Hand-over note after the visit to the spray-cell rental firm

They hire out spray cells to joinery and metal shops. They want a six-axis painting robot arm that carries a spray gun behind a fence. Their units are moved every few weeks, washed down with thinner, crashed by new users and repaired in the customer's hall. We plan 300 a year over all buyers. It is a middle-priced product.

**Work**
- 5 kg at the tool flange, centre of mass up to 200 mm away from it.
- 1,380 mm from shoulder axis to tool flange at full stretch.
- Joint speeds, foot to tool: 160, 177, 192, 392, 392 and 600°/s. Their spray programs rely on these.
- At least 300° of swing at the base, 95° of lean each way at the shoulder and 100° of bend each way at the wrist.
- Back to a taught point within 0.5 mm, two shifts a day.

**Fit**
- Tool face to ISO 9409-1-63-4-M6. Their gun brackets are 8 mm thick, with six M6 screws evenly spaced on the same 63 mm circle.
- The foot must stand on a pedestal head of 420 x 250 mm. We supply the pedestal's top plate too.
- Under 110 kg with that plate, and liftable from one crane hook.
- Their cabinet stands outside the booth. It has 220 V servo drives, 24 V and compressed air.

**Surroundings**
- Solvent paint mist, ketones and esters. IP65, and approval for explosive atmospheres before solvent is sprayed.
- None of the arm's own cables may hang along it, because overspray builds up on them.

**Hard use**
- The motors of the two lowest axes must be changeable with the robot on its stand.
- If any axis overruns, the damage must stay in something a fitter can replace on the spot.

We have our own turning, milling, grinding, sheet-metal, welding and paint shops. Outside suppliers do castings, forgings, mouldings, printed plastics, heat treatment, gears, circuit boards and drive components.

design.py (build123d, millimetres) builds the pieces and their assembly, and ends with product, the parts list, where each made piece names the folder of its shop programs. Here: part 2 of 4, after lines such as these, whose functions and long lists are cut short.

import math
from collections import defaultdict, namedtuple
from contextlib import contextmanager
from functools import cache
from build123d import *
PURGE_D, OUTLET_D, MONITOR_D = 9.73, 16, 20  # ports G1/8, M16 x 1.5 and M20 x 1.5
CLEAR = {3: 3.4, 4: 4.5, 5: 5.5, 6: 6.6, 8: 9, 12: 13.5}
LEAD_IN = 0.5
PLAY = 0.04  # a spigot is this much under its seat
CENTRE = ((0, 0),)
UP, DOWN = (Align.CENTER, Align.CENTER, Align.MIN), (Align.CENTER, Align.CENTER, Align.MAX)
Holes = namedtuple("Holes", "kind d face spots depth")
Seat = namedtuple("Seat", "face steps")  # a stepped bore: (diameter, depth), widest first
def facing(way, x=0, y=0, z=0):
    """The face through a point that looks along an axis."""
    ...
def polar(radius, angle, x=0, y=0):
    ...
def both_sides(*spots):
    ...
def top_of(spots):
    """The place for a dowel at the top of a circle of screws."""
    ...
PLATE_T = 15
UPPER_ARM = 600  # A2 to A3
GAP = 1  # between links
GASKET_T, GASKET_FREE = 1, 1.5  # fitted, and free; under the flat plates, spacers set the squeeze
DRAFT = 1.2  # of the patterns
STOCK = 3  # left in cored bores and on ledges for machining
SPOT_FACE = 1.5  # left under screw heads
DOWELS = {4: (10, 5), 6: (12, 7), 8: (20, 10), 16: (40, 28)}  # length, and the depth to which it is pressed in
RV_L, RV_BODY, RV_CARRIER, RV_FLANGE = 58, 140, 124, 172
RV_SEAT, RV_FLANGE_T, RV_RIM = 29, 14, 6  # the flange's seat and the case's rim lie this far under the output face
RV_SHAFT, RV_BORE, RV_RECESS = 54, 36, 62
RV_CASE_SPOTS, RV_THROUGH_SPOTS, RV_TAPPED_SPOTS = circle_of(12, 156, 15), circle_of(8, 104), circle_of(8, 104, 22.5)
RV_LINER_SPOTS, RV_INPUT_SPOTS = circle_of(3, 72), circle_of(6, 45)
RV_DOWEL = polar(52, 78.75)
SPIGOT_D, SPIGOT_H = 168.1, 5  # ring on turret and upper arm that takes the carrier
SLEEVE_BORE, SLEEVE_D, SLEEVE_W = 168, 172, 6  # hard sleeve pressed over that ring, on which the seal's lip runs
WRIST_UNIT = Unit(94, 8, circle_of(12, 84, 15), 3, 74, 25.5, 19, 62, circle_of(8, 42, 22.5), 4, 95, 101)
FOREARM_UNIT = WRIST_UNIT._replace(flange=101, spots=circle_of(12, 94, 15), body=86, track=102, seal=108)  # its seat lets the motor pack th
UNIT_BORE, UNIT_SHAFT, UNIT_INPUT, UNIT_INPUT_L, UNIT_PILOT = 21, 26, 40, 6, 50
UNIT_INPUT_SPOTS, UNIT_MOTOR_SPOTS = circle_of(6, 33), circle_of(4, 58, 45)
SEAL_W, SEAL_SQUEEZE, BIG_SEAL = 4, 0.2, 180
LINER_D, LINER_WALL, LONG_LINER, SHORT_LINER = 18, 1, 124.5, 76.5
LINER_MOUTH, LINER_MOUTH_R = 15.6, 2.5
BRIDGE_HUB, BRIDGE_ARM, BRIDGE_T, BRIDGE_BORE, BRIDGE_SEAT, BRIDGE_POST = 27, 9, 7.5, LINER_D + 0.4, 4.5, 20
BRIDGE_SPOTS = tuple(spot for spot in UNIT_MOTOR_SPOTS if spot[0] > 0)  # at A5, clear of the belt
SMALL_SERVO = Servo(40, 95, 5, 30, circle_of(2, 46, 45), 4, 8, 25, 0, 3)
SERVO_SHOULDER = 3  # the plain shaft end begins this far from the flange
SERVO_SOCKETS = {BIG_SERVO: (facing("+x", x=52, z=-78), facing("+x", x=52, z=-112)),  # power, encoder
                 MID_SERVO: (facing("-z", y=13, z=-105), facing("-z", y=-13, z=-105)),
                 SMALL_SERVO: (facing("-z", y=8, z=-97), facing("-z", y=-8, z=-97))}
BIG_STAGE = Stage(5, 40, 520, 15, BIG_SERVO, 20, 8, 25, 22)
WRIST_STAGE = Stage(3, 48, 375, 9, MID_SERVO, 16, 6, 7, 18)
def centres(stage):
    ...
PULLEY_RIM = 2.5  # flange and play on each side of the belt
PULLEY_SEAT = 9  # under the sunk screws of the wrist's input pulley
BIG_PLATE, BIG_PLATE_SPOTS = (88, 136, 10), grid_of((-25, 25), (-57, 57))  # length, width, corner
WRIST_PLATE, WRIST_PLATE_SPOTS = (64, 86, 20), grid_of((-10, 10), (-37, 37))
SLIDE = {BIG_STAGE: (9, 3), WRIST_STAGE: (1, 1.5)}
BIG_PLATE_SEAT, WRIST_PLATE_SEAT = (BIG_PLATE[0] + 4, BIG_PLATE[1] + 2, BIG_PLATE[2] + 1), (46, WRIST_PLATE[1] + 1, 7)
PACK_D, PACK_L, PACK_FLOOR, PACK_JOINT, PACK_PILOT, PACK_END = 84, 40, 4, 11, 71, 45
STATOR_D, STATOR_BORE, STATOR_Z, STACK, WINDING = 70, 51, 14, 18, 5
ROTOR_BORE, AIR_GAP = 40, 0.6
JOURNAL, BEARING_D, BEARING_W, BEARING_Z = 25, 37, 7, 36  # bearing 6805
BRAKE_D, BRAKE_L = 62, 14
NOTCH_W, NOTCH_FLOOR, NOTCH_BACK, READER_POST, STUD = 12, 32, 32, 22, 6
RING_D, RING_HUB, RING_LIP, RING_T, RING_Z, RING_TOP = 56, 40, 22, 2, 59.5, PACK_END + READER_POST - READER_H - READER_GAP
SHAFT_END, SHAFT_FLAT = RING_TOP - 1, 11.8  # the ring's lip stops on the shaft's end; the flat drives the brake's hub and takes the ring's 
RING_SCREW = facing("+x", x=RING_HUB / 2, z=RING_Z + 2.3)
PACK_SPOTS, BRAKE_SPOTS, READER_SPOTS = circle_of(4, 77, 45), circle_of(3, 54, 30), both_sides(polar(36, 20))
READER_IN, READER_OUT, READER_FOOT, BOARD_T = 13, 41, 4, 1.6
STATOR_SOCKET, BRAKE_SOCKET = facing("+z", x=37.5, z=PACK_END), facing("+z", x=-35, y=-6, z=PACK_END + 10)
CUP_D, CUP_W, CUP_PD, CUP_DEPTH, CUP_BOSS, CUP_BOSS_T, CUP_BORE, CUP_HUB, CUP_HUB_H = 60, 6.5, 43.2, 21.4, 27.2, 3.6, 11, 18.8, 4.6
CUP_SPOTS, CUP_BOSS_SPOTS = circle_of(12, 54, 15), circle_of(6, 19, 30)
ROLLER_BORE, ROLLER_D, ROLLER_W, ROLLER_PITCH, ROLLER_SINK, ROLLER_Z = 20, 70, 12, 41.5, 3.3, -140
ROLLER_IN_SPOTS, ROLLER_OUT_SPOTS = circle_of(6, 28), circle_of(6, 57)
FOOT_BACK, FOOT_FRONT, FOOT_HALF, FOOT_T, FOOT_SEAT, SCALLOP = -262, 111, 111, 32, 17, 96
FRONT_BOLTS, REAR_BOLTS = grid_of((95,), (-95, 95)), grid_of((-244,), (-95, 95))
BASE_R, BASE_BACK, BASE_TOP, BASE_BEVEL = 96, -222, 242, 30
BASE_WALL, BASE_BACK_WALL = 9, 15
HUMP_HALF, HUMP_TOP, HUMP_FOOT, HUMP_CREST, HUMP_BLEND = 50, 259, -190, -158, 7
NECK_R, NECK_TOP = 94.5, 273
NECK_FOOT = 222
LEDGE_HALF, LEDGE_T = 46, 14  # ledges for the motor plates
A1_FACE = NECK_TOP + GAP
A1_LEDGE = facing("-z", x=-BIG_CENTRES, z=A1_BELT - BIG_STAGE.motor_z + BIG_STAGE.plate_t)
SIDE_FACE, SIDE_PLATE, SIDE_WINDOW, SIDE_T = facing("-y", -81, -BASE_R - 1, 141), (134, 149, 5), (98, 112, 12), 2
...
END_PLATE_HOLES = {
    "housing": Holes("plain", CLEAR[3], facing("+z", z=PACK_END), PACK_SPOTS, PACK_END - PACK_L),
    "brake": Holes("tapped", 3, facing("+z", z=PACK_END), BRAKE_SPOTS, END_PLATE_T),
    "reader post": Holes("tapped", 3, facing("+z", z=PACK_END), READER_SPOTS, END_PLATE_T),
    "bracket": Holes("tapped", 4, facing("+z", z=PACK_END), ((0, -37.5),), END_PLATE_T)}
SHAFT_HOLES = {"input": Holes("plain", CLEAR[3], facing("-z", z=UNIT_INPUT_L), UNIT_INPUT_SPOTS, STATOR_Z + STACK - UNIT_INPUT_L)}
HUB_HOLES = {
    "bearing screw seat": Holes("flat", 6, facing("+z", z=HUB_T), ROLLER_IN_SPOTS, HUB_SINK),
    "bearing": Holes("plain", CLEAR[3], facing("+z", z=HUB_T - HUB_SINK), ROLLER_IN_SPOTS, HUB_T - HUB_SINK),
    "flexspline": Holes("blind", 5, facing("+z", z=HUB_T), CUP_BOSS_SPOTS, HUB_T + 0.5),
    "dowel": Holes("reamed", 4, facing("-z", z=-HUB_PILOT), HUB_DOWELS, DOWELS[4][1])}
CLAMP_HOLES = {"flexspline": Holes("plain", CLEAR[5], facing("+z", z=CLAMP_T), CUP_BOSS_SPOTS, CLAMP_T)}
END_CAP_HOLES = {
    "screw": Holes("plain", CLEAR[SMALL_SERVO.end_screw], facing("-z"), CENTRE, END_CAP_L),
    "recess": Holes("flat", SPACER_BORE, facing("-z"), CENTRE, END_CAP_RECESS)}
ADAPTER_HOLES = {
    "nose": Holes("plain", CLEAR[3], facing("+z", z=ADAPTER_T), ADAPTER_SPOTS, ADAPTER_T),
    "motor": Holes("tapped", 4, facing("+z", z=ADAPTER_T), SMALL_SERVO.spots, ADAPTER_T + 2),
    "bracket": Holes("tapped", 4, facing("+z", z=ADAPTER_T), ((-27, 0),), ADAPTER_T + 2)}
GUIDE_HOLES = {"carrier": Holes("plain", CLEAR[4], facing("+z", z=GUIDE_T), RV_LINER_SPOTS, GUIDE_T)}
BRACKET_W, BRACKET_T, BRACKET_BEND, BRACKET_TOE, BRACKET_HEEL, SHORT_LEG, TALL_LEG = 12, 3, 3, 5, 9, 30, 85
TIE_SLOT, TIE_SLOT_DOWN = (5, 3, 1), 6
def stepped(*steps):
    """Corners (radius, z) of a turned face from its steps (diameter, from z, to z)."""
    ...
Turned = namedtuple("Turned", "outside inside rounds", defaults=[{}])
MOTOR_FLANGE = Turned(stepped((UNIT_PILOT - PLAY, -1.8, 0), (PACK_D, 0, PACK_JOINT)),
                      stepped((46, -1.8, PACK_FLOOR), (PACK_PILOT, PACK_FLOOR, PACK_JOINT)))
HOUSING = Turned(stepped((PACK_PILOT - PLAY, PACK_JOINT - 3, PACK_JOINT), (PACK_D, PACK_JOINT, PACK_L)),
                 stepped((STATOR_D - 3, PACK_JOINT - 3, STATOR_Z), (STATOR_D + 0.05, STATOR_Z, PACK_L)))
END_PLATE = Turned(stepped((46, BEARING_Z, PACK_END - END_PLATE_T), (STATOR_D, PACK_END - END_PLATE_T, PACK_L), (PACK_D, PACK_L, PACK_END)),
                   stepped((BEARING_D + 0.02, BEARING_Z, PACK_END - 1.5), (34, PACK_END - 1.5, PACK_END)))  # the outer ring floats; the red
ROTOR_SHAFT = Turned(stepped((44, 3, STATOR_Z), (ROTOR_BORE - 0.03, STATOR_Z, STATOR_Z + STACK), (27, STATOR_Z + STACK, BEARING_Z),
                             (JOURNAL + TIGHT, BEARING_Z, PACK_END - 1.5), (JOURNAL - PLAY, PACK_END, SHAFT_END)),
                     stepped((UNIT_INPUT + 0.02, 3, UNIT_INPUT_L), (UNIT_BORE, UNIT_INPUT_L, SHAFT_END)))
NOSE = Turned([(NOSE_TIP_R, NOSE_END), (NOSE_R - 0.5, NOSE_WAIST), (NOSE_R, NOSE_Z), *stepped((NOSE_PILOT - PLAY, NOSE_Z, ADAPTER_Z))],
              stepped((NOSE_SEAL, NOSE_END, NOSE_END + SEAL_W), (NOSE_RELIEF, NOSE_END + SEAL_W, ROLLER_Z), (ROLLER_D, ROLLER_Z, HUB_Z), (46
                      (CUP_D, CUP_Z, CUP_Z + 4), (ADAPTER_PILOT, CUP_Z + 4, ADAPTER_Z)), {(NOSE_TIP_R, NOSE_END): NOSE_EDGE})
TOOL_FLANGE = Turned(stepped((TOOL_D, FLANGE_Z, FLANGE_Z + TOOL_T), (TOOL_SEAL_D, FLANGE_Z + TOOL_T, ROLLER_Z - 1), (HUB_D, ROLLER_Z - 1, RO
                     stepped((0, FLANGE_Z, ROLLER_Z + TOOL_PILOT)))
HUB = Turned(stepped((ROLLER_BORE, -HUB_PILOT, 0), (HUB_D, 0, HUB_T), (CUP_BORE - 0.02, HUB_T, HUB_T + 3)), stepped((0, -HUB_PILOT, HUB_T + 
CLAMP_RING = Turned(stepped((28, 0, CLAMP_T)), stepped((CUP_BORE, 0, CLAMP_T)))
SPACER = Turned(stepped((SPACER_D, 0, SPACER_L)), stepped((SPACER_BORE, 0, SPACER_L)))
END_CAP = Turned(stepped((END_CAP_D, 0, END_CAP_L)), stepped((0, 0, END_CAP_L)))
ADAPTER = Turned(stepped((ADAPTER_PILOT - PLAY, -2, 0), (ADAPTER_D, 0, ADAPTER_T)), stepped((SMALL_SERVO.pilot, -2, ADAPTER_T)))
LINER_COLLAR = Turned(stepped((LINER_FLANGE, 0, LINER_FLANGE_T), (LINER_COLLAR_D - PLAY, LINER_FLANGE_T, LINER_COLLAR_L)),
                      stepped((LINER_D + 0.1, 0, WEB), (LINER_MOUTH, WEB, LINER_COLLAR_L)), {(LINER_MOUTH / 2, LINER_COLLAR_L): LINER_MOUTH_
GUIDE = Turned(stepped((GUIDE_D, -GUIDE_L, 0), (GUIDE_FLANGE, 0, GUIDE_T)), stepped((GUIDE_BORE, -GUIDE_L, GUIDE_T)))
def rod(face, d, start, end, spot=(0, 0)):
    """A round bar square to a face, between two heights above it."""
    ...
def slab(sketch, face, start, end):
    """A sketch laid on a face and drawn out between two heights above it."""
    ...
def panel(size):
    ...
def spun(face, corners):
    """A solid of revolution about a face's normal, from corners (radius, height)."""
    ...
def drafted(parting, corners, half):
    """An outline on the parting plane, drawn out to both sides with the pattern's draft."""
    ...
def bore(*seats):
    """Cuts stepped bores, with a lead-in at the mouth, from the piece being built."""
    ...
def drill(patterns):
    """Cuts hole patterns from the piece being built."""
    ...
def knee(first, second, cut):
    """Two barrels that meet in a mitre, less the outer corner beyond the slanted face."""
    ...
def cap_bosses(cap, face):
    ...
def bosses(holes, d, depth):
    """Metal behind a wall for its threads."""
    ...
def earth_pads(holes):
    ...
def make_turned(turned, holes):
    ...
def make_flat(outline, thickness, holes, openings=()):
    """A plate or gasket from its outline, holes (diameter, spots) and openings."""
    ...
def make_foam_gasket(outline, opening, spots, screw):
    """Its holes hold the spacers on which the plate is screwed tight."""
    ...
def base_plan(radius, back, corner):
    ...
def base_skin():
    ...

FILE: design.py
@cache
def base_room():
    back, top = BASE_BACK + BASE_BACK_WALL, BASE_TOP - BASE_WALL - 1
    with BuildPart() as room:
        extrude(base_plan(BASE_R - BASE_WALL, back, 8), amount=top)
        split(bisect_by=Plane((back + 18, 0, top), z_dir=(1, 0, -1)))
        add(drafted(Plane.XZ, [(HUMP_FOOT + 4, top - 2), (-60, top - 2), (-60, HUMP_TOP - BASE_WALL), (HUMP_CREST + 3, HUMP_TOP - BASE_WALL)], HUMP_HALF - BASE_WALL))
        add(rod(Plane.XY, 2 * NECK_R, NECK_FOOT, NECK_TOP), mode=Mode.SUBTRACT)
        step = A1_FACE - RV_SEAT + STOCK
        add(spun(Plane.XY, stepped((RV_BODY - 2 * STOCK, NECK_FOOT - 1, step), (RV_FLANGE - 2 * STOCK, step, NECK_TOP))))
        add(slab(panel(SIDE_PLATE), SIDE_FACE, -BASE_WALL - 5, 0), mode=Mode.SUBTRACT)  # frame that keeps the side plate's holes blind
        add([slab(panel(SIDE_WINDOW), SIDE_FACE, -BASE_WALL - 6, 0), slab(panel(REAR_WINDOW), REAR_FACE, -BASE_BACK_WALL - 4, 0)])
        with Locations(*[(BASE_BACK, side * (LEDGE_HALF + 25), A1_LEDGE.origin.Z + SPOT_FACE) for side in (1, -1)]):
            Box(100, 50, LEDGE_T - SPOT_FACE, align=(Align.MIN, Align.CENTER, Align.MIN), mode=Mode.SUBTRACT)
        add([rod(A1_LEDGE, 20, -STOCK, STOCK - 1, spot) for spot in BIG_PLATE_SPOTS], mode=Mode.SUBTRACT)
        add(slab(panel(STOP_LUG).moved(Pos(BLOCK_AT - 4, 0)), BLOCK_FACE, BLOCK_FACE.origin.Z - HUMP_TOP, -4), mode=Mode.SUBTRACT)
        for d, spots in ((BLOCK_HUB - 2, BLOCK_PIVOT), (BLOCK_EYE - 2, BLOCK_SPOTS)):  # bosses that hang from the roof for the stop block
            add([rod(BLOCK_FACE, d, BLOCK_FACE.origin.Z - top - 1, STOCK - 1, spot) for spot in spots], mode=Mode.SUBTRACT)
        add(earth_pads(BASE_HOLES) + bosses(BASE_HOLES["post seat"], POST_PAD, 7), mode=Mode.SUBTRACT)
    return room.part


def make_base():
    with BuildPart() as base:
        add(base_skin())
        add(base_room(), mode=Mode.SUBTRACT)
        extrude(base_plan(FLOOR_R + 1, FLOOR_BACK - 1, 13), amount=FLOOR_SINK, mode=Mode.SUBTRACT)
        bore(BASE_SEAT)
        drill(BASE_HOLES)
    return base.part


def make_pedestal_plate():
    """The top plate of the stand; the stand and its work positioner are another machine."""
    outline = panel((FOOT_FRONT - FOOT_BACK, 2 * FOOT_HALF, 5)).moved(Pos((FOOT_FRONT + FOOT_BACK) / 2, 0))
    with BuildPart() as plate:
        add(make_flat(outline, PLATE_T, [(12, FRONT_BOLTS + REAR_BOLTS), (150, CENTRE)]))
        drill(PEDESTAL_HOLES)
    return plate.part


def tooth(flank):
    return [*((x, -half) for x, half in flank), *flank[::-1]]


def dog_blank():
    with BuildSketch() as outline:
        Circle(DOG_OUT)
        Polygon(*tooth(DOG_TOOTH), align=None)
        fillet(outline.vertices().filter_by_position(Axis.X, DOG_IN, DOG_OUT), 6)
        fillet(outline.vertices().group_by(Axis.X)[-1], 1.5)
    return make_flat(outline.sketch, DOG_T, [(2 * DOG_IN, CENTRE)])


def make_stop_dog():
    with BuildPart() as dog:
        add(dog_blank())
        drill(DOG_HOLES)
    return dog.part


def make_stop_block():
    with BuildSketch() as outline:
        Polygon(*tooth(BLOCK_TOOTH), align=None)
        with Locations(*BLOCK_PIVOT):
            Circle(BLOCK_HUB / 2)
            for turn in (90, -90):
                Polygon(*tooth(BLOCK_WING), align=None, rotation=turn)
        with Locations(*BLOCK_SPOTS):
            Circle(BLOCK_EYE / 2)
        fillet([v for v in outline.vertices() if 10 < abs(v.Y) < BLOCK_SPAN - 1], 5)
        fillet(outline.vertices().group_by(Axis.X)[0], 1.5)
    return make_flat(outline.sketch, BLOCK_T, [(CLEAR[8], BLOCK_SPOTS), (STOP_PIN + 0.3, BLOCK_PIVOT)])


def make_side_plate():
    return make_flat(panel(SIDE_PLATE), SIDE_T, [(CLEAR[5], SIDE_SPOTS)])


def make_side_gasket():
    return make_foam_gasket(panel(SIDE_PLATE), panel(SIDE_WINDOW), SIDE_SPOTS, 5)


SOCKET_THREADS = tuple((x + u, y + v) for x, y in SOCKET_SPOTS for u, v in SOCKET_SCREWS)
FLOOR_THREADS = tuple(spot for spot, _ in FLOOR_TIES.values())


def make_rear_plate():
    cutouts = [panel(SOCKET_CUTOUT).moved(Pos(spot)) for spot in SOCKET_SPOTS]
    return make_flat(panel(REAR_PLATE), REAR_T, [(CLEAR[5], REAR_SPOTS), (4, SOCKET_THREADS), (PURGE_D, [PURGE_SPOT]), (MONITOR_D, [MONITOR_SPOT])], cutouts)


def make_rear_gasket():
    return make_foam_gasket(panel(REAR_PLATE), panel(REAR_WINDOW), REAR_SPOTS, 5)


def make_floor_plate():
    return make_flat(base_plan(FLOOR_R, FLOOR_BACK, 12), FLOOR_T, [(CLEAR[4], FLOOR_SPOTS), (4, FLOOR_THREADS)])


def make_floor_gasket():
    return make_foam_gasket(base_plan(FLOOR_R, FLOOR_BACK, 12), base_plan(BASE_R - BASE_WALL, BASE_BACK + BASE_BACK_WALL, 8), FLOOR_SPOTS, 4)


# ================================================================ turret
@cache
def turret_skin():
    back, length, barrel = TURRET_BACK + 0.5, ARM_IN - GAP - TURRET_BACK, SHOULDER_FACE.rotated((0, -90, 0))
    side = [(back, TURRET_FLOOR - 9), (110, TURRET_FLOOR - 9), (110, TURRET_LEDGE), (TURRET_FLAT, TURRET_LEDGE), (TURRET_FLAT, 110), (back, 110)]
    saddle = slab(panel((2 * SADDLE_HALF, 110, 1)).moved(Pos(0, 55)), Plane.XY, TURRET_FLOOR, 0).split(BUFFER_FACES[0], Keep.BOTTOM).split(BUFFER_FACES[1], Keep.BOTTOM)
    with BuildPart() as skin:
        add(spun(facing("+z").rotated((0, 0, 90)), [(NECK_R, TURRET_FLOOR), (NECK_R - 2, 0)]))
        add(rod(barrel, 2 * TURRET_R, -2 * length, length))
        fillet(skin.edges().filter_by(GeomType.BSPLINE), TURRET_BLEND)
        add(drafted(Plane.YZ, side, 100).fuse(saddle), mode=Mode.INTERSECT)  # the flat that the upper arm swings past
        add([rod(barrel, 2 * TURRET_R, start, start + 12) for start in (-length, -12)])
        add(spun(facing("+z", y=-2), [(EYE_BOSS / 2 + 5, TURRET_R - 5), (EYE_BOSS / 2 + 1, TURRET_R + 3), (EYE_BOSS / 2, EYE_SEAT)]))
    return skin.part


@cache
def turret_room():
    inner, axis, step = TURRET_R - TURRET_WALL, facing("+y"), ARM_IN - RV_SEAT + STOCK
    with BuildPart() as room:
        add(rod(Plane.XY, 2 * inner - 3, TURRET_FLOOR + TURRET_FLOOR_T + 4, 0))
        split(bisect_by=facing("-y", y=TURRET_FLAT - TURRET_WALL - 2))
        add(rod(axis, 2 * TURRET_R, TURRET_WEB, ARM_IN), mode=Mode.SUBTRACT)
        add(spun(axis.rotated((0, 90, 0)), [(TURRET_MOUTH / 2, TURRET_BACK), (TURRET_MOUTH / 2, TURRET_BACK + 13), (inner, TURRET_BACK + 20), (inner, TURRET_WEB),
                                           *stepped((RV_BODY - 2 * STOCK, TURRET_WEB, step), (RV_FLANGE - 2 * STOCK, step, ARM_IN - GAP))]))
        add(spun(Plane.XY, [(27, TURRET_FLOOR), (27, TURRET_FLOOR + 12), (38, TURRET_FLOOR + TURRET_FLOOR_T + 5)]))
        add(bosses(TURRET_HOLES["eye"], 26, 27) + earth_pads(TURRET_HOLES), mode=Mode.SUBTRACT)
    return room.part


def make_turret():
    with BuildPart() as turret:
        add(turret_skin())
        add(rod(TURRET_PILOT.face, SPIGOT_D, -SPIGOT_H, 0))
        chamfer(turret.edges().group_by(Axis.Z)[0], LEAD_IN)
        add(turret_room(), mode=Mode.SUBTRACT)
        bore(TURRET_SEAT, TURRET_PILOT)
        drill(TURRET_HOLES)
    return turret.part


def make_buffer():
    with BuildSketch() as outline:
        Polygon(*BUFFER_OUTLINE, align=None)
        fillet(outline.vertices(), 2)
    return make_flat(outline.sketch, BUFFER_T, [(BUFFER_BORE, BUFFER_SPOTS)])


# ================================================================ upper arm
def bulge_outline(inset=0, foot=None):
    """The bulge seen along A2; with foot, only what lies above that height."""
    with BuildSketch() as outline:
        Circle(BULGE_R - inset)
        Rectangle(2 * (BULGE_R - inset), BULGE_TOP - inset, align=(Align.CENTER, Align.MIN))
        fillet(outline.vertices().group_by(Axis.Y)[-1], BULGE_CORNER - inset)
        if foot:
            split(bisect_by=facing("+y", y=foot))
            fillet(outline.vertices().group_by(Axis.Y)[0], 10)
    return outline.sketch


def head_of(radius, start):
    """Barrel and ball round A3 at the top of the column."""
    with BuildPart() as head:
        with BuildSketch(Plane.YZ.shift_origin((0, COLUMN_Y, UPPER_ARM))):
            with BuildLine():
                Polyline((radius, 0), (start - COLUMN_Y, 0), (start - COLUMN_Y, radius), (0, radius))
                RadiusArc((0, radius), (radius, 0), radius)
            make_face()
        revolve(axis=Axis((0, 0, UPPER_ARM), (0, 1, 0)))
    return head.part


@cache
def upper_arm_skin():
    with BuildPart() as skin:
        with BuildSketch(Plane.YZ.shift_origin((0, COLUMN_Y, 0))):
            with BuildLine():
                Polyline((FLARE_R, FLARE_FOOT), (0, FLARE_FOOT), (0, UPPER_ARM), (COLUMN_R, UPPER_ARM), (COLUMN_R, FLARE_TOP))
                TangentArc((COLUMN_R, FLARE_TOP), (FLARE_R, FLARE_FOOT), tangent=(0, -1))
            make_face()
        revolve(axis=Axis((0, COLUMN_Y, 0), (0, 0, 1)))
        add(slab(bulge_outline(), FLAT_FACE, ARM_IN - ARM_OUT, 30))
        fillet([e for e in skin.edges(Select.NEW) if ARM_IN - 20 < e.center().Y < ARM_OUT - 1], COLUMN_BLEND)
        add(head_of(HEAD_R, ARM_IN))
        add(spun(facing("-x", y=ARM_IN, z=UPPER_ARM), [(GAUGE_PAD / 2 + 3, HEAD_R - 3), (GAUGE_PAD / 2, A3_GAUGE_R)]))
        split(bisect_by=FLAT_FACE, keep=Keep.BOTTOM)
        split(bisect_by=HEAD_FACE, keep=Keep.BOTTOM)
    return skin.part


@cache
def upper_arm_room():
    inner = COLUMN_R - ARM_WALL
    with BuildPart() as room:
        add(slab(bulge_outline(ARM_WALL), FLAT_FACE, ARM_IN - ARM_OUT + 13, -ARM_WEB - SPOT_FACE))
        fillet(room.faces().filter_by(Axis.Y).edges(), 4)
        add(spun(facing("+z", y=COLUMN_Y).rotated((0, 0, 90)), [(inner - 9, FLARE_FOOT - 10), (inner - 9, BULGE_TOP - 4), (inner, BULGE_TOP + 20), (inner, UPPER_ARM - 80), (inner - 10, UPPER_ARM - 62), (inner - 10, UPPER_ARM - 20)]))
        add(rod(facing("+z", y=COLUMN_Y + 22), 2 * (inner - 23), UPPER_ARM - 90, UPPER_ARM - 5))  # way of the wires behind the motor pack
        add(head_of(HEAD_R - ARM_WALL, ARM_IN + 15))
        split(bisect_by=HEAD_FACE, keep=Keep.BOTTOM)
        add([rod(HEAD_FACE, 11, -CAP_BOSS_L, 1, spot) for spot in HEAD_SPOTS], mode=Mode.SUBTRACT)
        add([slab(bulge_outline(ARM_LAND), DEEP_FACE, -15, 0), slab(bulge_outline(FLAT_INSET + FLAT_LAND, FLAT_FOOT + FLAT_LAND - 2), FLAT_FACE, -15, 0)])
        add([rod(seat.face.offset(lift), seat.steps[-1][0] - 2 * STOCK, -18, 0) for seat, lift in ((ARM_SEAT, 0), (ARM_PILOT, -SPIGOT_H))])
        with Locations(*[A2_LEDGE.location * Pos(side * (LEDGE_HALF + 25), 0, STOCK) for side in (1, -1)]):
            Box(50, 76, LEDGE_T + STOCK, align=DOWN, mode=Mode.SUBTRACT)
        add(slab(panel((13, 60, 6)), ARM_HOLES["hose clip"].face, -13, 0), mode=Mode.SUBTRACT)  # rib that keeps these holes blind
        add([slab(panel(FLANK_RIB).moved(Pos(spot)), FLAT_FACE, ARM_IN - FLANK_RIB_END, 0) for spot in both_sides((BULGE_R, FLANK_RIB_Z))], mode=Mode.SUBTRACT)
        add(earth_pads(ARM_HOLES), mode=Mode.SUBTRACT)
    return room.part


def make_upper_arm():
    with BuildPart() as arm:
        add(upper_arm_skin())
        add(rod(FLAT_FACE, SPIGOT_D, 0, SPIGOT_H))
        chamfer(arm.edges().group_by(Axis.Y)[0], LEAD_IN)
        add(upper_arm_room(), mode=Mode.SUBTRACT)
        add(slab(panel(BIG_PLATE_SEAT).moved(Rot(0, 0, 90)), A2_LEDGE, 0, STOCK + 1), mode=Mode.SUBTRACT)
        bore(ARM_PILOT, ARM_SEAT)
        drill(ARM_HOLES)
    return arm.part


def make_flat_cover():
    return make_flat(bulge_outline(FLAT_INSET, FLAT_FOOT), FLAT_T, [(CLEAR[4], FLAT_SPOTS)])


def make_flat_gasket():
    return make_foam_gasket(bulge_outline(FLAT_INSET, FLAT_FOOT), bulge_outline(FLAT_INSET + FLAT_LAND, FLAT_FOOT + FLAT_LAND - 2), FLAT_SPOTS, 4)


# ================================================================ elbow, forearm, fork and wrist housing
def necked(start, wide, leave, narrow, arrive, end):
    """A barrel along x that steps down from one radius to another through a rounded shoulder."""
    with BuildPart() as barrel:
        with BuildSketch():
            with BuildLine():
                Polyline((arrive, narrow), (end, narrow), (end, 0), (start, 0), (start, wide), (leave, wide))
                middle = ((leave + arrive) / 2, (wide + narrow) / 2)
                TangentArc((leave, wide), middle, tangent=(arrive - leave, 0))
                TangentArc((arrive, narrow), middle, tangent=(leave - arrive, 0))
            make_face()
        revolve(axis=Axis.X)
    return barrel.part

@cache
def elbow_skin():
    r = ELBOW_CAP.r
    with BuildPart() as skin:
        add(knee(necked(-5, r, STEP_FROM, COLLAR_R, STEP_TO, A4_SEAT), rod(facing("+y"), 2 * r, -5, A3_SEAT - GAP), ELBOW_FACE))
        add(spun(facing("+z", *LUG_AT), [(LUG_D / 2, LUG_Z), (LUG_D / 2 + 3, 5 - r)]))
    return skin.part


@cache
def elbow_room():
    r, wall = ELBOW_CAP[:2]
    with BuildPart() as room:
        add(knee(necked(-5, r - wall, STEP_FROM - 1, COLLAR_R - wall, STEP_TO - 3, A4_SEAT - 14), rod(facing("+y"), 2 * (r - wall), -5, A3_SEAT), ELBOW_FACE))
        add(rod(facing("+y"), 2 * r, ELBOW_WEB - SPOT_FACE, A3_SEAT + 1), mode=Mode.SUBTRACT)
        add(rod(A4_FACE, FOREARM_UNIT.body - 2 * STOCK, -16, 0))
        add(cap_bosses(ELBOW_CAP, ELBOW_FACE) + bosses(ELBOW_HOLES["hose clip"], 14, 12) + earth_pads(ELBOW_HOLES), mode=Mode.SUBTRACT)
    return room.part


def make_elbow():
    with BuildPart() as elbow:
        add(elbow_skin())
        add(elbow_room(), mode=Mode.SUBTRACT)
        bore(ELBOW_SKIRT, ELBOW_SEAT)
        drill(ELBOW_HOLES)
    return elbow.part


@cache
def forearm_skin():
    return necked(A4_SEAT + GAP, COLLAR_R, COLLAR_END, TUBE_R, TUBE_FROM, TUBE_TO)


@cache
def forearm_room():
    inner, flange = TUBE_R - TUBE_WALL, TUBE_TO + TUBE_PILOT_H - TUBE_FLANGE
    return spun(facing("+x"), [(inner - 5, FOREARM_WEB + SPOT_FACE), (inner, FOREARM_WEB + 6), (inner, flange - 14), (TUBE_MOUTH / 2, flange), (TUBE_MOUTH / 2, TUBE_TO)])


def make_forearm():
    with BuildPart() as forearm:
        add(forearm_skin())
        add(rod(FOREARM_END, TUBE_PILOT - 2 * PLAY, -TUBE_PILOT_H, 0))
        chamfer(forearm.edges().group_by(Axis.X)[-1], LEAD_IN)
        add([forearm_room(), rod(FOREARM_END, TUBE_MOUTH, -TUBE_PILOT_H, 0)], mode=Mode.SUBTRACT)
        bore(FOREARM_SKIRT)
        drill(FOREARM_HOLES)
    return forearm.part


def side_arm_outline(inset=0):
    with BuildSketch() as outline:
        SlotCenterToCenter(-FORK_CROSS, 2 * (WRIST_CAP.r - inset))
    return outline.sketch


@cache
def fork_skin():
    r, root = WRIST_CAP.r, FORK_PILOT.face.origin.X
    with BuildPart() as collar:
        with BuildSketch():
            with BuildLine():
                Polyline((root, TUBE_R + 1), (root, 0), (FORK_CROSS + 5, 0), (FORK_CROSS + 5, r), (root + FORK_COLLAR, r))
                TangentArc((root + FORK_COLLAR, r), (root, TUBE_R + 1), tangent=(-1, 0))
            make_face()
        revolve(axis=Axis.X)
    with BuildPart() as skin:
        add(slab(side_arm_outline(), BELT_FACE, A5_SEAT - FORK_OUT, 0))
        for side in (1, -1):
            split(bisect_by=facing("+y", y=A5_SEAT + LEAD_IN).rotated((side * DRAFT, 0, 0)))
        add(knee(collar.part, rod(facing("+y", x=FORK_CROSS), 2 * r, -5, FORK_OUT), FORK_FACE))
        add(rod(A5_FACE.rotated((0, 180, 0)), WRIST_UNIT.seal, -STOCK, 0))
        add(spun(VENT_FACE, [(VENT_BOSS / 2 + 1, -30), (VENT_BOSS / 2, 2)]))
    return skin.part


@cache
def fork_room():
    across, floor = 2 * (WRIST_CAP.r - WRIST_CAP.wall), A5_SEAT + FORK_FLOOR
    with BuildPart() as room:
        add(knee(rod(facing("+x"), across, FORK_WEB + SPOT_FACE, FORK_CROSS + 5), rod(facing("+y", x=FORK_CROSS), across, -5, floor - 8), FORK_FACE))
        add(rod(facing("+y", x=FORK_CROSS), across - 2, floor - 9, floor + 1))
        add(slab(side_arm_outline(WRIST_CAP.wall), BELT_FACE, floor - FORK_OUT, 0))
        add([rod(A5_FACE, WRIST_UNIT.body - 2 * STOCK, -FORK_FLOOR - 1, 0), rod(FORK_PILOT.face, FORK_MOUTH, -14, 0)])
        add(cap_bosses(WRIST_CAP, FORK_FACE) + [rod(BELT_FACE, 2 * WRIST_CAP.boss, floor - FORK_OUT - 1, 1, spot) for spot in BELT_SPOTS], mode=Mode.SUBTRACT)
        add(bosses(FORK_HOLES["hose clip"], 12, 12) + earth_pads(FORK_HOLES), mode=Mode.SUBTRACT)
        for side in (1, -1):  # ledges for the motor plate
            add(slab(panel((32, 24, 3)).moved(Pos(0, side * (FORK_LEDGE_HALF + 12))), A5_LEDGE, -LEDGE_T, 2), mode=Mode.SUBTRACT)
    return room.part


def make_fork():
    with BuildPart() as fork:
        add(fork_skin())
        add(fork_room(), mode=Mode.SUBTRACT)
        add(slab(panel(WRIST_PLATE_SEAT), A5_LEDGE, 0, FORK_OUT - A5_LEDGE.origin.Y), mode=Mode.SUBTRACT)
        bore(FORK_PILOT, FORK_SEAT)
        drill(FORK_HOLES)
    return fork.part


@cache
def wrist_skin():
    across = 2 * WRIST_CAP.r
    return knee(rod(facing("-z").rotated((0, 0, 90)), across, -5, -NOSE_Z), rod(facing("+y").rotated((0, 90, 0)), across, -5, A5_SEAT - GAP), WRIST_FACE)


@cache
def wrist_room():
    inner, mouth = WRIST_CAP.r - WRIST_CAP.wall, NOSE_PILOT / 2 - STOCK
    upright = spun(facing("-z").rotated((0, 0, 90)), [(inner, -5), (inner, -NOSE_Z - 13), (mouth, -NOSE_Z - 10), (mouth, -NOSE_Z)])
    with BuildPart() as room:
        add(knee(upright, rod(facing("+y").rotated((0, 90, 0)), 2 * inner, -5, A5_SEAT), WRIST_FACE))
        add(rod(facing("+y"), 2 * WRIST_CAP.r, WRIST_WEB - SPOT_FACE, A5_SEAT + 1), mode=Mode.SUBTRACT)
        add(cap_bosses(WRIST_CAP, WRIST_FACE) + bosses(WRIST_HOLES["outlet"], OUTLET_SEAT + 9, OUTLET_WALL) + earth_pads(WRIST_HOLES), mode=Mode.SUBTRACT)
        add(slab(panel((30, 32, 4)), WRIST_HOLES["hose clip"].face, -11, 0), mode=Mode.SUBTRACT)  # pad that keeps these holes blind
    return room.part


def make_wrist_housing():
    with BuildPart() as housing:
        add(wrist_skin())
        add(wrist_room(), mode=Mode.SUBTRACT)
        bore(WRIST_SKIRT, WRIST_SEAT)
        drill(WRIST_HOLES)
    return housing.part


# ================================================================ cast covers, each with its rim on z = 0
def cover_holes(spots, screw, sink, seat, top):
    return {"screw seat": Holes("flat", sink, facing("+z", z=top), spots, top - seat), "screw": Holes("plain", CLEAR[screw], facing("-z"), tuple((x, -y) for x, y in spots), seat + 1)}


SHOULDER_HOLES = cover_holes(SHOULDER_SPOTS, 4, 9, SHOULDER_SEAT, SHOULDER_H)
DEEP_HOLES = cover_holes(DEEP_SPOTS, 5, DEEP_SINK, DEEP_SEAT, DEEP_SEAT + 2)
HEAD_CAP_HOLES = cover_holes(HEAD_SPOTS, 3, 6.5, HEAD_SEAT, 15)
BELT_HOLES = cover_holes(BELT_SPOTS, 3, WRIST_CAP.sink, BELT_SEAT, BELT_SEAT + 2)
CAP_HOLES = {cap: cover_holes(cap.spots, cap.screw, cap.sink, cap.seat, cap.seat + 2) for cap in (ELBOW_CAP, WRIST_CAP)}


def pillars(spots, sink, height):
    """Screw bosses inside a cover; they thicken toward its crown, for draft."""
    radius = sink / 2 + COVER_WALL + 0.3
    return [spun(facing("+z", *spot), [(radius, -1), (radius + height / 30, height)]) for spot in spots]


def flute(spot, hub, sink, seat, top):
    """A cast groove down to a screw's seat; it opens away from the hub."""
    outward = math.degrees(math.atan2(spot[1] - hub[1], spot[0] - hub[0]))
    depth = top - seat - SPOT_FACE
    with BuildPart() as groove:
        with BuildSketch(facing("-z", x=8, z=top)):
            SlotCenterToCenter(16, sink + 1.5 + 2 * depth * math.tan(math.radians(DRAFT)))
        extrude(amount=depth, taper=DRAFT)
    return groove.part.moved(Location((*spot, 0), (0, 0, outward)))


def make_cover(casting, holes):
    with BuildPart() as cover:
        add(casting)
        drill(holes)
    return cover.part


def pan(outline, height, edge):
    with BuildPart() as block:
        extrude(outline, amount=height, taper=2)
        fillet(block.faces().sort_by(Axis.Z)[-1].edges(), edge)
    return block.part


def shoulder_cover_casting():
    with BuildPart() as cover:
        Cone(SHOULDER_R, SHOULDER_R - 0.4, SHOULDER_H, align=(Align.CENTER, Align.CENTER, Align.MIN))
        fillet(cover.faces().sort_by(Axis.Z)[-1].edges(), 6)
        add(spun(Plane.XY, [(TURRET_MOUTH / 2, 0), (TURRET_MOUTH / 2 - 6, SHOULDER_H - 5)]), mode=Mode.SUBTRACT)
    return cover.part


def make_shoulder_cover():
    return make_cover(shoulder_cover_casting(), SHOULDER_HOLES)


def deep_cover_casting():
    spine = BULGE_R - BULGE_CORNER, BULGE_TOP - BULGE_CORNER
    with BuildPart() as cover:
        add(pan(bulge_outline(), DEEP_H, DEEP_EDGE))
        add(pan(bulge_outline(COVER_WALL), DEEP_H - COVER_WALL, DEEP_EDGE - COVER_WALL).cut(*pillars(DEEP_SPOTS, DEEP_SINK, DEEP_H)), mode=Mode.SUBTRACT)
        for x, y in DEEP_SPOTS:
            hub = (math.copysign(spine[0], x) * bool(x), spine[1]) if y > spine[1] else (0, max(y, 0))
            add(flute((x, y), hub, DEEP_SINK, DEEP_SEAT, DEEP_H), mode=Mode.SUBTRACT)
    return cover.part


def make_deep_cover():
    return make_cover(deep_cover_casting(), DEEP_HOLES)


def head_cap_casting():
    with BuildPart() as hollow:
        with Locations((0, 0, -HEAD_CUT - GASKET_T)):
            Sphere(HEAD_R - COVER_WALL, rotation=(0, 90, 0))
        add(pillars(HEAD_SPOTS, CLEAR[3], 30), mode=Mode.SUBTRACT)
    with BuildPart() as cap:
        with Locations((0, 0, -HEAD_CUT - GASKET_T)):
            Sphere(HEAD_R, rotation=(0, 90, 0))
        split(bisect_by=Plane.XY)
        add(hollow.part, mode=Mode.SUBTRACT)
    return cap.part


def make_head_cap():
    return make_cover(head_cap_casting(), HEAD_CAP_HOLES)


def dome(radius):
    """The outer corner of a knee: a quarter ball between two barrels that fall away at 45 degrees."""
    centre = (0, 0, -GASKET_T / 2)
    with BuildPart() as corner:
        with BuildSketch(Plane(centre, x_dir=(1, 0, 0), z_dir=(0, -1, 1))) as half:
            Circle(radius)
            split(bisect_by=facing("+y"))
        revolve(axis=Axis(centre, (1, 0, 0)), revolution_arc=90)
        barrel = extrude(half.sketch, amount=radius + 5, dir=(0, 1, -1))
        mirror(barrel, about=Plane.XZ)
        split(bisect_by=Plane.XY)
    return corner.part


def cap_casting(cap):
    with BuildPart() as shell:
        add(dome(cap.r))
        add(dome(cap.r - COVER_WALL).cut(*pillars(cap.spots, cap.sink, cap.r)), mode=Mode.SUBTRACT)
        add([flute((x, y), (0, y / 2), cap.sink, cap.seat, cap.r) for x, y in cap.spots], mode=Mode.SUBTRACT)
    return shell.part


def make_elbow_cap():
    return make_cover(cap_casting(ELBOW_CAP), CAP_HOLES[ELBOW_CAP])


def make_wrist_cap():
    return make_cover(cap_casting(WRIST_CAP), CAP_HOLES[WRIST_CAP])


def belt_cover_casting():
    with BuildPart() as cover:
        add(pan(side_arm_outline(), BELT_H, BELT_EDGE))
        add(pan(side_arm_outline(COVER_WALL), BELT_H - COVER_WALL, BELT_EDGE - COVER_WALL).cut(*pillars(BELT_SPOTS, WRIST_CAP.sink, BELT_H)), mode=Mode.SUBTRACT)
        add([flute((x, y), (max(FORK_CROSS / 2, min(x, -FORK_CROSS / 2)), 0), WRIST_CAP.sink, BELT_SEAT, BELT_H) for x, y in BELT_SPOTS], mode=Mode.SUBTRACT)
    return cover.part


def make_belt_cover():
    return make_cover(belt_cover_casting(), BELT_HOLES)


# ================================================================ gaskets of the cast covers
def oval(half_x, half_y):
    with BuildSketch() as outline:
        Circle(half_x) if half_x == half_y else Ellipse(half_x, half_y)
    return outline.sketch


def make_eared_gasket(outline, opening, spots, screw, ear):
    with BuildSketch() as window:
        add(opening)
        with Locations(*spots):
            Circle(ear, mode=Mode.SUBTRACT)
        fillet(window.vertices(Select.LAST), 1)
    return make_flat(outline, GASKET_FREE, [(CLEAR[screw], spots)], [window.sketch])


def make_shoulder_gasket():
    return make_flat(oval(SHOULDER_R, SHOULDER_R), GASKET_FREE, [(CLEAR[4], SHOULDER_SPOTS), (TURRET_MOUTH, CENTRE)])


def make_deep_gasket():
    return make_flat(bulge_outline(), GASKET_FREE, [(CLEAR[5], DEEP_SPOTS)], [bulge_outline(ARM_LAND)])


def make_head_gasket():
    outer, inner = (math.sqrt(r ** 2 - (HEAD_CUT + GASKET_T) ** 2) for r in (HEAD_R, HEAD_R - ARM_WALL))
    return make_eared_gasket(oval(outer, outer), oval(inner, inner), HEAD_SPOTS, 3, 5.5)


def make_cap_gasket(cap):
    outer, inner = (oval(r, r * math.sqrt(2)) for r in (cap.r, cap.r - cap.wall))
    return make_eared_gasket(outer, inner, cap.spots, cap.screw, cap.boss)


def make_elbow_gasket():
    return make_cap_gasket(ELBOW_CAP)


def make_wrist_gasket():
    return make_cap_gasket(WRIST_CAP)


def make_belt_gasket():
    return make_eared_gasket(side_arm_outline(), side_arm_outline(WRIST_CAP.wall), BELT_SPOTS, 3, WRIST_CAP.boss)


# ================================================================ turned, milled and bent pieces
def make_motor_flange():
    return make_turned(MOTOR_FLANGE, MOTOR_FLANGE_HOLES)


def make_motor_housing():
    with BuildPart() as housing:
        add(make_turned(HOUSING, HOUSING_HOLES))
        with Locations((PACK_D / 2, 0, NOTCH_FLOOR)):  # notch for the stator's socket
            Box(20, NOTCH_W, PACK_L, align=UP, mode=Mode.SUBTRACT)
    return housing.part


def socket_notch():
    return panel((20, NOTCH_W, 3.5)).moved(Pos(NOTCH_BACK + 10, 0))


def make_end_plate():
    with BuildPart() as plate:
        add(make_turned(END_PLATE, END_PLATE_HOLES))
        add(slab(socket_notch(), Plane.XY, BEARING_Z, PACK_END), mode=Mode.SUBTRACT)
    return plate.part


def make_rotor_shaft():
    with BuildPart() as shaft:
        add(make_turned(ROTOR_SHAFT, SHAFT_HOLES))
        with Locations((SHAFT_FLAT + 1, 0, PACK_END + 0.5)):
            Box(2, JOURNAL, SHAFT_END, align=UP, mode=Mode.SUBTRACT)
    return shaft.part


def make_nose():
    return make_turned(NOSE, NOSE_HOLES)


def make_tool_flange():
    with BuildPart() as flange:
        add(make_turned(TOOL_FLANGE, TOOL_HOLES))
        bore(TOOL_SEAT)
    return flange.part


def make_output_hub():
    return make_turned(HUB, HUB_HOLES)


def make_clamp_ring():
    return make_turned(CLAMP_RING, CLAMP_HOLES)


def make_generator_spacer():
    return make_turned(SPACER, {})


def make_generator_cap():
    return make_turned(END_CAP, END_CAP_HOLES)


def make_motor_adapter():
    return make_turned(ADAPTER, ADAPTER_HOLES)


def make_cable_guide():
    return make_turned(GUIDE, GUIDE_HOLES)


def make_ring(inside, outside, height, start=0):
    with BuildPart() as ring:
        with BuildSketch(Plane.XY.offset(start)):
            Circle(outside / 2)
            Circle(inside / 2, mode=Mode.SUBTRACT)
        extrude(amount=height)
    return ring.part


def make_long_liner():
    return make_ring(LINER_D - 2 * LINER_WALL, LINER_D, LONG_LINER)


def make_short_liner():
    return make_ring(LINER_D - 2 * LINER_WALL, LINER_D, SHORT_LINER)


def make_liner_collar():
    return make_turned(LINER_COLLAR, {})


def make_bridge(spots):
    """A plain bearing for a liner's free end, with a rounded mouth over which the wires leave."""
    with BuildPart() as bridge:
        with BuildSketch():
            Circle(BRIDGE_HUB / 2)
            for x, y in spots:
                SlotCenterPoint((x / 2, y / 2), (x, y), BRIDGE_ARM)
        extrude(amount=BRIDGE_T)
        Hole(LINER_MOUTH / 2)
        fillet(bridge.edges(Select.LAST).filter_by(GeomType.CIRCLE).sort_by(Axis.Z)[-1], LINER_MOUTH_R)
        bore(Seat(facing("-z"), ((BRIDGE_BORE, BRIDGE_SEAT),)))
        with Locations(*spots):
            Hole(CLEAR[3] / 2)
    return bridge.part


def make_pack_bridge():
    return make_bridge(READER_SPOTS)


def make_wrist_bridge():
    return make_bridge(BRIDGE_SPOTS)


def pilot_seat(stage):
    return Seat(facing("+z", z=stage.plate_t), ((stage.servo.pilot, stage.plate_t + 1),))


def slot(screw, stage):
    inward, outward = SLIDE[stage]
    with BuildSketch() as outline:
        with Locations(((inward - outward) / 2, 0)):
            SlotCenterToCenter(inward + outward, CLEAR[screw])
    return outline.sketch


def make_slotted_plate(size, spots, screw, stage):
    """Carries a motor; its slots let the belt be put on and tensioned."""
    slots = [slot(screw, stage).moved(Pos(spot)) for spot in spots]
    with BuildPart() as plate:
        add(make_flat(panel(size), stage.plate_t, [(stage.servo.screw, stage.servo.spots)], slots))
        bore(pilot_seat(stage))
    return plate.part


def make_main_motor_plate():
    return make_slotted_plate(BIG_PLATE, BIG_PLATE_SPOTS, 6, BIG_STAGE)


def make_wrist_motor_plate():
    return make_slotted_plate(WRIST_PLATE, WRIST_PLATE_SPOTS, 4, WRIST_STAGE)


def make_bracket(leg):
    back = BRACKET_HEEL + BRACKET_T
    with BuildPart() as bracket:
        with BuildSketch(Plane.XZ) as side:
            Polygon((-BRACKET_TOE, 0), (back, 0), (back, leg), (BRACKET_HEEL, leg), (BRACKET_HEEL, BRACKET_T), (-BRACKET_TOE, BRACKET_T), align=None)
            fillet(side.vertices().sort_by_distance((back, 0, 0))[0], BRACKET_BEND + BRACKET_T)
            fillet(side.vertices().sort_by_distance((BRACKET_HEEL, BRACKET_T, 0))[0], BRACKET_BEND)
        extrude(amount=BRACKET_W / 2, both=True)
        Hole(CLEAR[4] / 2)
        add(slab(panel(TIE_SLOT), facing("+x", z=leg - TIE_SLOT_DOWN), BRACKET_HEEL, back), mode=Mode.SUBTRACT)
    return bracket.part


def make_short_bracket():
    return make_bracket(SHORT_LEG)


def make_tall_bracket():
    return make_bracket(TALL_LEG)


def make_junction_board():
    return make_flat(panel((*JUNCTION, 3)), BOARD_T, [(3.2, JUNCTION_SPOTS), (2.65, [Vector(cell) + peg for cell in CELL_SPOTS for peg in CELL_PEGS])])


def make_encoder_board():
    with BuildSketch() as arc:
        Circle(READER_OUT)
        Circle(READER_IN, mode=Mode.SUBTRACT)
        split(bisect_by=facing("+y", y=READER_FOOT))
    return make_flat(arc.sketch, BOARD_T, [(3.2, READER_SPOTS)])


# ================================================================ bought pieces
def tapped(d, face, spots, depth):
    return Holes("tapped", d, face, spots, depth)


def unit_threads(unit):
    """Tapped holes of a hollow unit's housing, output and input."""
    return ({"motor": tapped(3, facing("-z", z=-unit.depth), UNIT_MOTOR_SPOTS, 8)}, {"link": tapped(unit.out_screw, facing("+z", z=unit.out), unit.out_spots, 10)},
            {"drive": tapped(3, facing("-z", z=-unit.depth - UNIT_INPUT_L), UNIT_INPUT_SPOTS, 8)})


CARRIER_THREADS = {"link": tapped(8, Plane.XY, RV_TAPPED_SPOTS, 16), "front": tapped(4, Plane.XY, RV_LINER_SPOTS, 8), "back": tapped(4, facing("-z", z=-RV_L), RV_LINER_SPOTS, 8)}
CRANK_THREADS = {"front": tapped(4, facing("+z", z=-GAP), RV_INPUT_SPOTS, 12), "back": tapped(4, facing("-z", z=GAP - RV_L), RV_INPUT_SPOTS, 12)}
SET_SCREW_FACES = [facing(way, x, y, CUP_W + CUP_HUB_H / 2) for way, x, y in (("+x", CUP_HUB / 2, 0), ("-y", 0, -CUP_HUB / 2))]
GENERATOR_THREADS = {k: tapped(3, face, CENTRE, (CUP_HUB - SMALL_SERVO.shaft) / 2 + 0.5) for k, face in enumerate(SET_SCREW_FACES)}
RING_THREADS = {"set screw": tapped(3, RING_SCREW, CENTRE, RING_HUB / 2 - SHAFT_FLAT)}
ROLLER_THREADS = {"hub": tapped(3, facing("+z", z=ROLLER_W), ROLLER_IN_SPOTS, ROLLER_W)}
RUNNING = 0.8  # on the diameter, between the parts of one unit


def shaft_threads(servo):
    return {"end": tapped(servo.end_screw, facing("+z", z=servo.shaft_l), CENTRE, min(14, 3 * servo.end_screw))}


def make_cycloidal_case():
    with BuildPart() as case:
        add(make_ring(RV_CARRIER + RUNNING, RV_BODY - PLAY, RV_L - RV_RIM - 1, 1 - RV_L))
        chamfer(case.edges().filter_by(GeomType.CIRCLE), 0.8)
        add(make_ring(RV_BODY - 2, RV_FLANGE, RV_FLANGE_T, -RV_SEAT))
        drill({"flange": Holes("plain", CLEAR[8], facing("-z", z=-RV_SEAT), RV_CASE_SPOTS, RV_FLANGE_T)})
    return case.part

def make_cycloidal_carrier():
    inside = stepped((RV_RECESS, -RV_L, 6 - RV_L), (RV_SHAFT + RUNNING, 6 - RV_L, -6), (RV_RECESS, -6, 0))
    return make_turned(Turned(stepped((RV_CARRIER - PLAY, -RV_L, 0)), inside), {**CARRIER_THREADS, "through": Holes("plain", CLEAR[8], Plane.XY, RV_THROUGH_SPOTS, RV_L),
                                                                                "dowel": Holes("reamed", 6, Plane.XY, (RV_DOWEL,), DOWELS[6][1])})


def make_cycloidal_input():
    return make_turned(Turned(stepped((RV_SHAFT, GAP - RV_L, -GAP)), stepped((RV_BORE, GAP - RV_L, -GAP))), CRANK_THREADS)


def make_unit_housing(unit):
    back, top = -unit.depth, unit.out - 4
    outside = stepped((unit.body - PLAY, back, 0), (unit.flange, 0, unit.flange_t), (unit.body, unit.flange_t, top))
    inside = stepped((UNIT_PILOT, back, back + 2), (UNIT_INPUT + RUNNING, back + 2, back + 5), (UNIT_SHAFT + RUNNING, back + 5, 2), (unit.out_d + RUNNING, 2, top))
    return make_turned(Turned(outside, inside), {**unit_threads(unit)[0], "flange": Holes("plain", CLEAR[unit.screw], facing("-z"), unit.spots, unit.flange_t)})


def make_unit_output(unit):
    holes = {**unit_threads(unit)[1], "dowel": Holes("reamed", 4, facing("+z", z=unit.out), top_of(unit.out_spots), DOWELS[4][1])}
    return make_turned(Turned(stepped((unit.out_d - PLAY, 2.3, unit.out)), stepped((UNIT_SHAFT + RUNNING, 2.3, unit.out))), holes)


def make_unit_input(unit):
    end, collar, top = -unit.depth - UNIT_INPUT_L, 4.6 - unit.depth, unit.out - 1
    return make_turned(Turned(stepped((UNIT_INPUT, end, collar), (UNIT_SHAFT, collar, top)), stepped((UNIT_BORE, end, top))), unit_threads(unit)[2])


def make_servo_case(servo):
    side, notch = servo.side, servo.spots[0][0] - servo.screw
    with BuildPart() as case:
        with BuildSketch():
            RectangleRounded(side, side, side / 12)
        extrude(amount=-servo.length)
        with BuildSketch(Plane.XY.offset(-servo.flange_t)):  # room for the flange screws
            with GridLocations(2 * notch + side, 2 * notch + side, 2, 2):
                RectangleRounded(side, side, servo.screw)
        extrude(amount=-servo.length, mode=Mode.SUBTRACT)
        for share in (0.6, 0.82):  # seams of the brake and of the encoder cap
            with BuildSketch(Plane.XY.offset(-share * servo.length)):
                Rectangle(side + 2, side + 2)
                Rectangle(side - 1, side - 1, mode=Mode.SUBTRACT)
            extrude(amount=1, mode=Mode.SUBTRACT)
        Cylinder((servo.pilot - PLAY) / 2, 2.5, align=UP)
        with Locations(*[socket.location for socket in SERVO_SOCKETS[servo]]):
            Box(side / 4 + 4, side / 8 + 4, 14, align=DOWN)
        add(rod(Plane.XY, servo.shaft + 3 + RUNNING, -30, 3), mode=Mode.SUBTRACT)
        drill({"flange": Holes("plain", CLEAR[servo.screw], Plane.XY, servo.spots, servo.flange_t)})
    return case.part


def pulley_half(stage):
    return stage.width / 2 + PULLEY_RIM


def make_servo_shaft(servo):
    with BuildPart() as shaft:
        add(spun(Plane.XY, stepped((servo.shaft + 3, -29.6, SERVO_SHOULDER), (servo.shaft, SERVO_SHOULDER, servo.shaft_l))))
        chamfer(shaft.edges().group_by(Axis.Z)[-1], LEAD_IN)
        if servo.key:
            with BuildSketch(facing("+x", z=servo.shaft_l - 2 - 2 * servo.key)):
                SlotOverall(4 * servo.key, servo.key, rotation=90)
            extrude(amount=servo.shaft / 2 + 0.4 * servo.key)
        drill(shaft_threads(servo))
    return shaft.part


# HTD tooth at 5 mm pitch; the 3 mm one is the same in proportion
BELT_BACK, BELT_LAND, BELT_TOOTH, GROOVE_DEPTH, GROOVE_W = 1.17, 0.57, ((0.58, 1.94), (1.07, 1.61), (1.44, 0.97), (1.6, 0)), 2.16, 3.25


def toothed_rim(stage, phase, flanged=True):
    size, radius = stage.pitch / 5, stage.teeth * stage.pitch / math.tau
    with BuildPart() as rim:
        with BuildSketch():
            Circle(radius - BELT_LAND * size)
            with PolarLocations(radius - BELT_LAND * size, stage.teeth, start_angle=phase * 360 / stage.teeth):
                RectangleRounded(2 * GROOVE_DEPTH * size, GROOVE_W * size, 1.48 * size, mode=Mode.SUBTRACT)
        extrude(amount=stage.width / 2 + 1, both=True)
        if flanged:
            with Locations(*[(0, 0, side * (pulley_half(stage) - 0.75)) for side in (1, -1)]):
                Cylinder(radius + 2.5, 1.5)
    return rim.part


def make_motor_pulley(stage):
    """Its hub is as long as the plain shaft end and 0.5 more, so that the end washer clamps it."""
    servo = stage.servo
    with BuildPart() as pulley:
        add(toothed_rim(stage, (centres(stage) / stage.pitch + 0.5) % 1))
        add(rod(Plane.XY, 2 * servo.shaft - 4, SERVO_SHOULDER - stage.motor_z, servo.shaft_l - stage.motor_z + 0.5))
        Hole(servo.shaft / 2 + 0.01)
        Box(servo.shaft / 2 + 0.46 * servo.key, servo.key, 2 * servo.shaft_l, align=(Align.MIN, Align.CENTER, Align.CENTER), mode=Mode.SUBTRACT)
    return pulley.part


def make_input_pulley(stage, shaft, through, spots, screw, flanged=True):
    with BuildPart() as pulley:
        with Locations((0, 0, stage.input_z)):
            add(toothed_rim(stage, 0.5, flanged))
        add(rod(Plane.XY, shaft + 6, -3, stage.input_z - stage.width / 2 - 1))
        add(rod(Plane.XY, shaft + 0.02, -3, 0), mode=Mode.SUBTRACT)
        Hole(through / 2)
        drill({"input": Holes("plain", CLEAR[screw], facing("-z"), spots, stage.input_z + pulley_half(stage))})
        if not flanged:
            drill({"screw seat": Holes("flat", 2 * screw, facing("-z", z=PULLEY_SEAT), spots, stage.width)})
    return pulley.part


def make_belt(stage):
    size, radius, run = stage.pitch / 5, stage.teeth * stage.pitch / math.tau, centres(stage)

    def on_loop(along, out):
        """The point so far round the loop from the top of the input pulley, and so far outside the pitch line."""
        half, along = divmod(along, stage.length / 2)
        x, y = (along, radius + out) if along < run else polar(radius + out, 90 - math.degrees((along - run) / radius), run)
        return (run - x, -y) if half else (x, y)

    flank = [(u * size, -(BELT_LAND + depth) * size) for u, depth in BELT_TOOTH]
    teeth = [on_loop((k + 0.5) * stage.pitch + u, h) for k in range(stage.length // stage.pitch) for u, h in [(-u, h) for u, h in flank[::-1]] + flank]
    with BuildPart() as belt:
        with BuildSketch():
            with Locations((run / 2, 0)):
                SlotCenterToCenter(run, 2 * (radius + BELT_BACK * size))
            Polygon(*teeth[::-1], align=None, mode=Mode.SUBTRACT)
        extrude(amount=stage.width / 2, both=True)
    return belt.part


def make_stator_stack():
    with BuildPart() as stack:
        add(make_ring(STATOR_BORE, STATOR_D, STACK, STATOR_Z))
        with PolarLocations(STATOR_BORE / 2, 18):
            Box(2.4, 1.2, PACK_L, align=UP, mode=Mode.SUBTRACT)
    return stack.part


def make_stator_windings():
    top = STATOR_Z + STACK
    with BuildPart() as windings:
        add([make_ring(STATOR_BORE + 3, STATOR_D - 5, WINDING, z) for z in (STATOR_Z - WINDING, top)])
        ends = windings.edges().filter_by(GeomType.CIRCLE).group_by(Axis.Z)
        fillet(ends[0] + ends[-1], 1.5)
        with Locations((STATOR_D / 2 - 1, 0, top + 0.5)):  # leads, and their socket
            Box(8, 8, 3, align=UP)
        with Locations(STATOR_SOCKET.location):
            Box(7, 10, PACK_END - top - 0.5, align=DOWN)
    return windings.part


def make_rotor():
    with BuildPart() as rotor:
        add(make_ring(ROTOR_BORE, STATOR_BORE - 2 * AIR_GAP, STACK, STATOR_Z))
        with PolarLocations(STATOR_BORE / 2, 20):  # gaps between the magnets
            Box(5, 1, PACK_L, align=UP, mode=Mode.SUBTRACT)
    return rotor.part


def make_brake_body():
    with BuildPart() as body:
        add(make_ring(31, BRAKE_D, BRAKE_L, PACK_END))
        add(rod(Plane.XY, 48, PACK_END + 1.8, PACK_END + 4.2), mode=Mode.SUBTRACT)
        with Locations(BRAKE_SOCKET.location):
            Box(10, 8, 7, align=DOWN)
        drill({"end plate": Holes("plain", CLEAR[3], facing("+z", z=PACK_END + BRAKE_L), BRAKE_SPOTS, BRAKE_L)})
    return body.part


def make_brake_disc():
    with BuildPart() as disc:
        add([rod(Plane.XY, 30, PACK_END + 1, RING_Z - 0.5), rod(Plane.XY, 47, PACK_END + 2, PACK_END + 4)])
        with BuildSketch():
            Circle(JOURNAL / 2)
            split(bisect_by=facing("-x", x=SHAFT_FLAT + PLAY / 2))
        extrude(amount=RING_Z, mode=Mode.SUBTRACT)
    return disc.part


def make_magnet_ring():
    with BuildPart() as ring:
        add(spun(Plane.XY, stepped((RING_HUB, RING_Z, RING_TOP - RING_T), (RING_D, RING_TOP - RING_T, RING_TOP))))
        add(spun(Plane.XY, stepped((JOURNAL, RING_Z, SHAFT_END), (RING_LIP, SHAFT_END, RING_TOP))), mode=Mode.SUBTRACT)
        drill(RING_THREADS)
    return ring.part


def make_circular_spline():
    return make_flat(oval((CUP_D - 0.02) / 2, (CUP_D - 0.02) / 2), CUP_W, [(CUP_PD + 0.1, CENTRE), (3.5, CUP_SPOTS)])


def make_flexspline():
    r, wall = CUP_PD / 2 - 0.15, 0.7
    with BuildPart() as cup:
        add(spun(Plane.XY, [(CUP_BOSS / 2, -CUP_DEPTH), (CUP_BOSS / 2, 0.5 - CUP_DEPTH), (r - 2, 0.5 - CUP_DEPTH), (r, 2.5 - CUP_DEPTH), (r, CUP_W)]))
        add(spun(Plane.XY, [(CUP_BOSS / 2, CUP_BOSS_T - CUP_DEPTH), (CUP_BOSS / 2, 1.2 - CUP_DEPTH), (r - 2.3, 1.2 - CUP_DEPTH), (r - wall, 2.8 - CUP_DEPTH), (r - wall, CUP_W)]), mode=Mode.SUBTRACT)
        Hole(CUP_BORE / 2)
        with Locations(*CUP_BOSS_SPOTS):
            Hole(CLEAR[5] / 2)
    return cup.part


def make_wave_generator():
    with BuildPart() as plug:
        add([make_ring(SMALL_SERVO.shaft, CUP_PD - 2.2, CUP_W - 0.3), make_ring(SMALL_SERVO.shaft, CUP_HUB, CUP_W + CUP_HUB_H)])
        add(make_ring(33, 38, CUP_W, CUP_W / 2), mode=Mode.SUBTRACT)  # between the races of the flexible bearing
        drill(GENERATOR_THREADS)
    return plug.part


def make_roller_outer_ring():
    holes = {"seat": Holes("flat", 6.5, facing("-z"), ROLLER_OUT_SPOTS, ROLLER_SINK), "screw": Holes("plain", CLEAR[3], facing("-z"), ROLLER_OUT_SPOTS, ROLLER_W)}
    return make_turned(Turned(stepped((ROLLER_D, 0, ROLLER_W)), stepped((ROLLER_PITCH + RUNNING / 2, 0, ROLLER_W))), holes)


def make_roller_inner_ring():
    return make_turned(Turned(stepped((ROLLER_PITCH - RUNNING / 2, 0, ROLLER_W)), stepped((ROLLER_BORE, 0, ROLLER_W))), ROLLER_THREADS)


def make_seal(shaft, seat):
    """A PTFE jacket, open toward the purged room; the meander spring that spreads its two lips is left out"""
    lip, back = shaft / 2 - SEAL_SQUEEZE, seat / 2 + SEAL_SQUEEZE
    with BuildPart() as seal:
        with BuildSketch(Plane.XZ):
            Polygon((back, 0), (lip + 0.5, 0), (lip + 0.4, -1.6), (lip, -2.6), (lip, -3), (lip + 0.3, -3.6), (lip + 0.8, -3.6), (lip + 1.1, -1.2),
                    (back - 0.7, -1.2), (back - 0.6, -SEAL_W), (back, -SEAL_W), align=None)
        revolve(axis=Axis.Z)
    return seal.part


def make_wear_sleeve():
    return make_turned(Turned(stepped((SLEEVE_D, -SLEEVE_W, 0)), stepped((SLEEVE_BORE, -SLEEVE_W, 0))), {})


def make_thin_sleeve(unit):
    """Its rim toward the link is bevelled, to lead the seal's lip on."""
    outside = [*stepped((unit.track, 0, unit.flange_t - 1)), (unit.track / 2 - 0.3, unit.flange_t)]
    return make_turned(Turned(outside, stepped((unit.flange - PLAY, 0, unit.flange_t))), {})
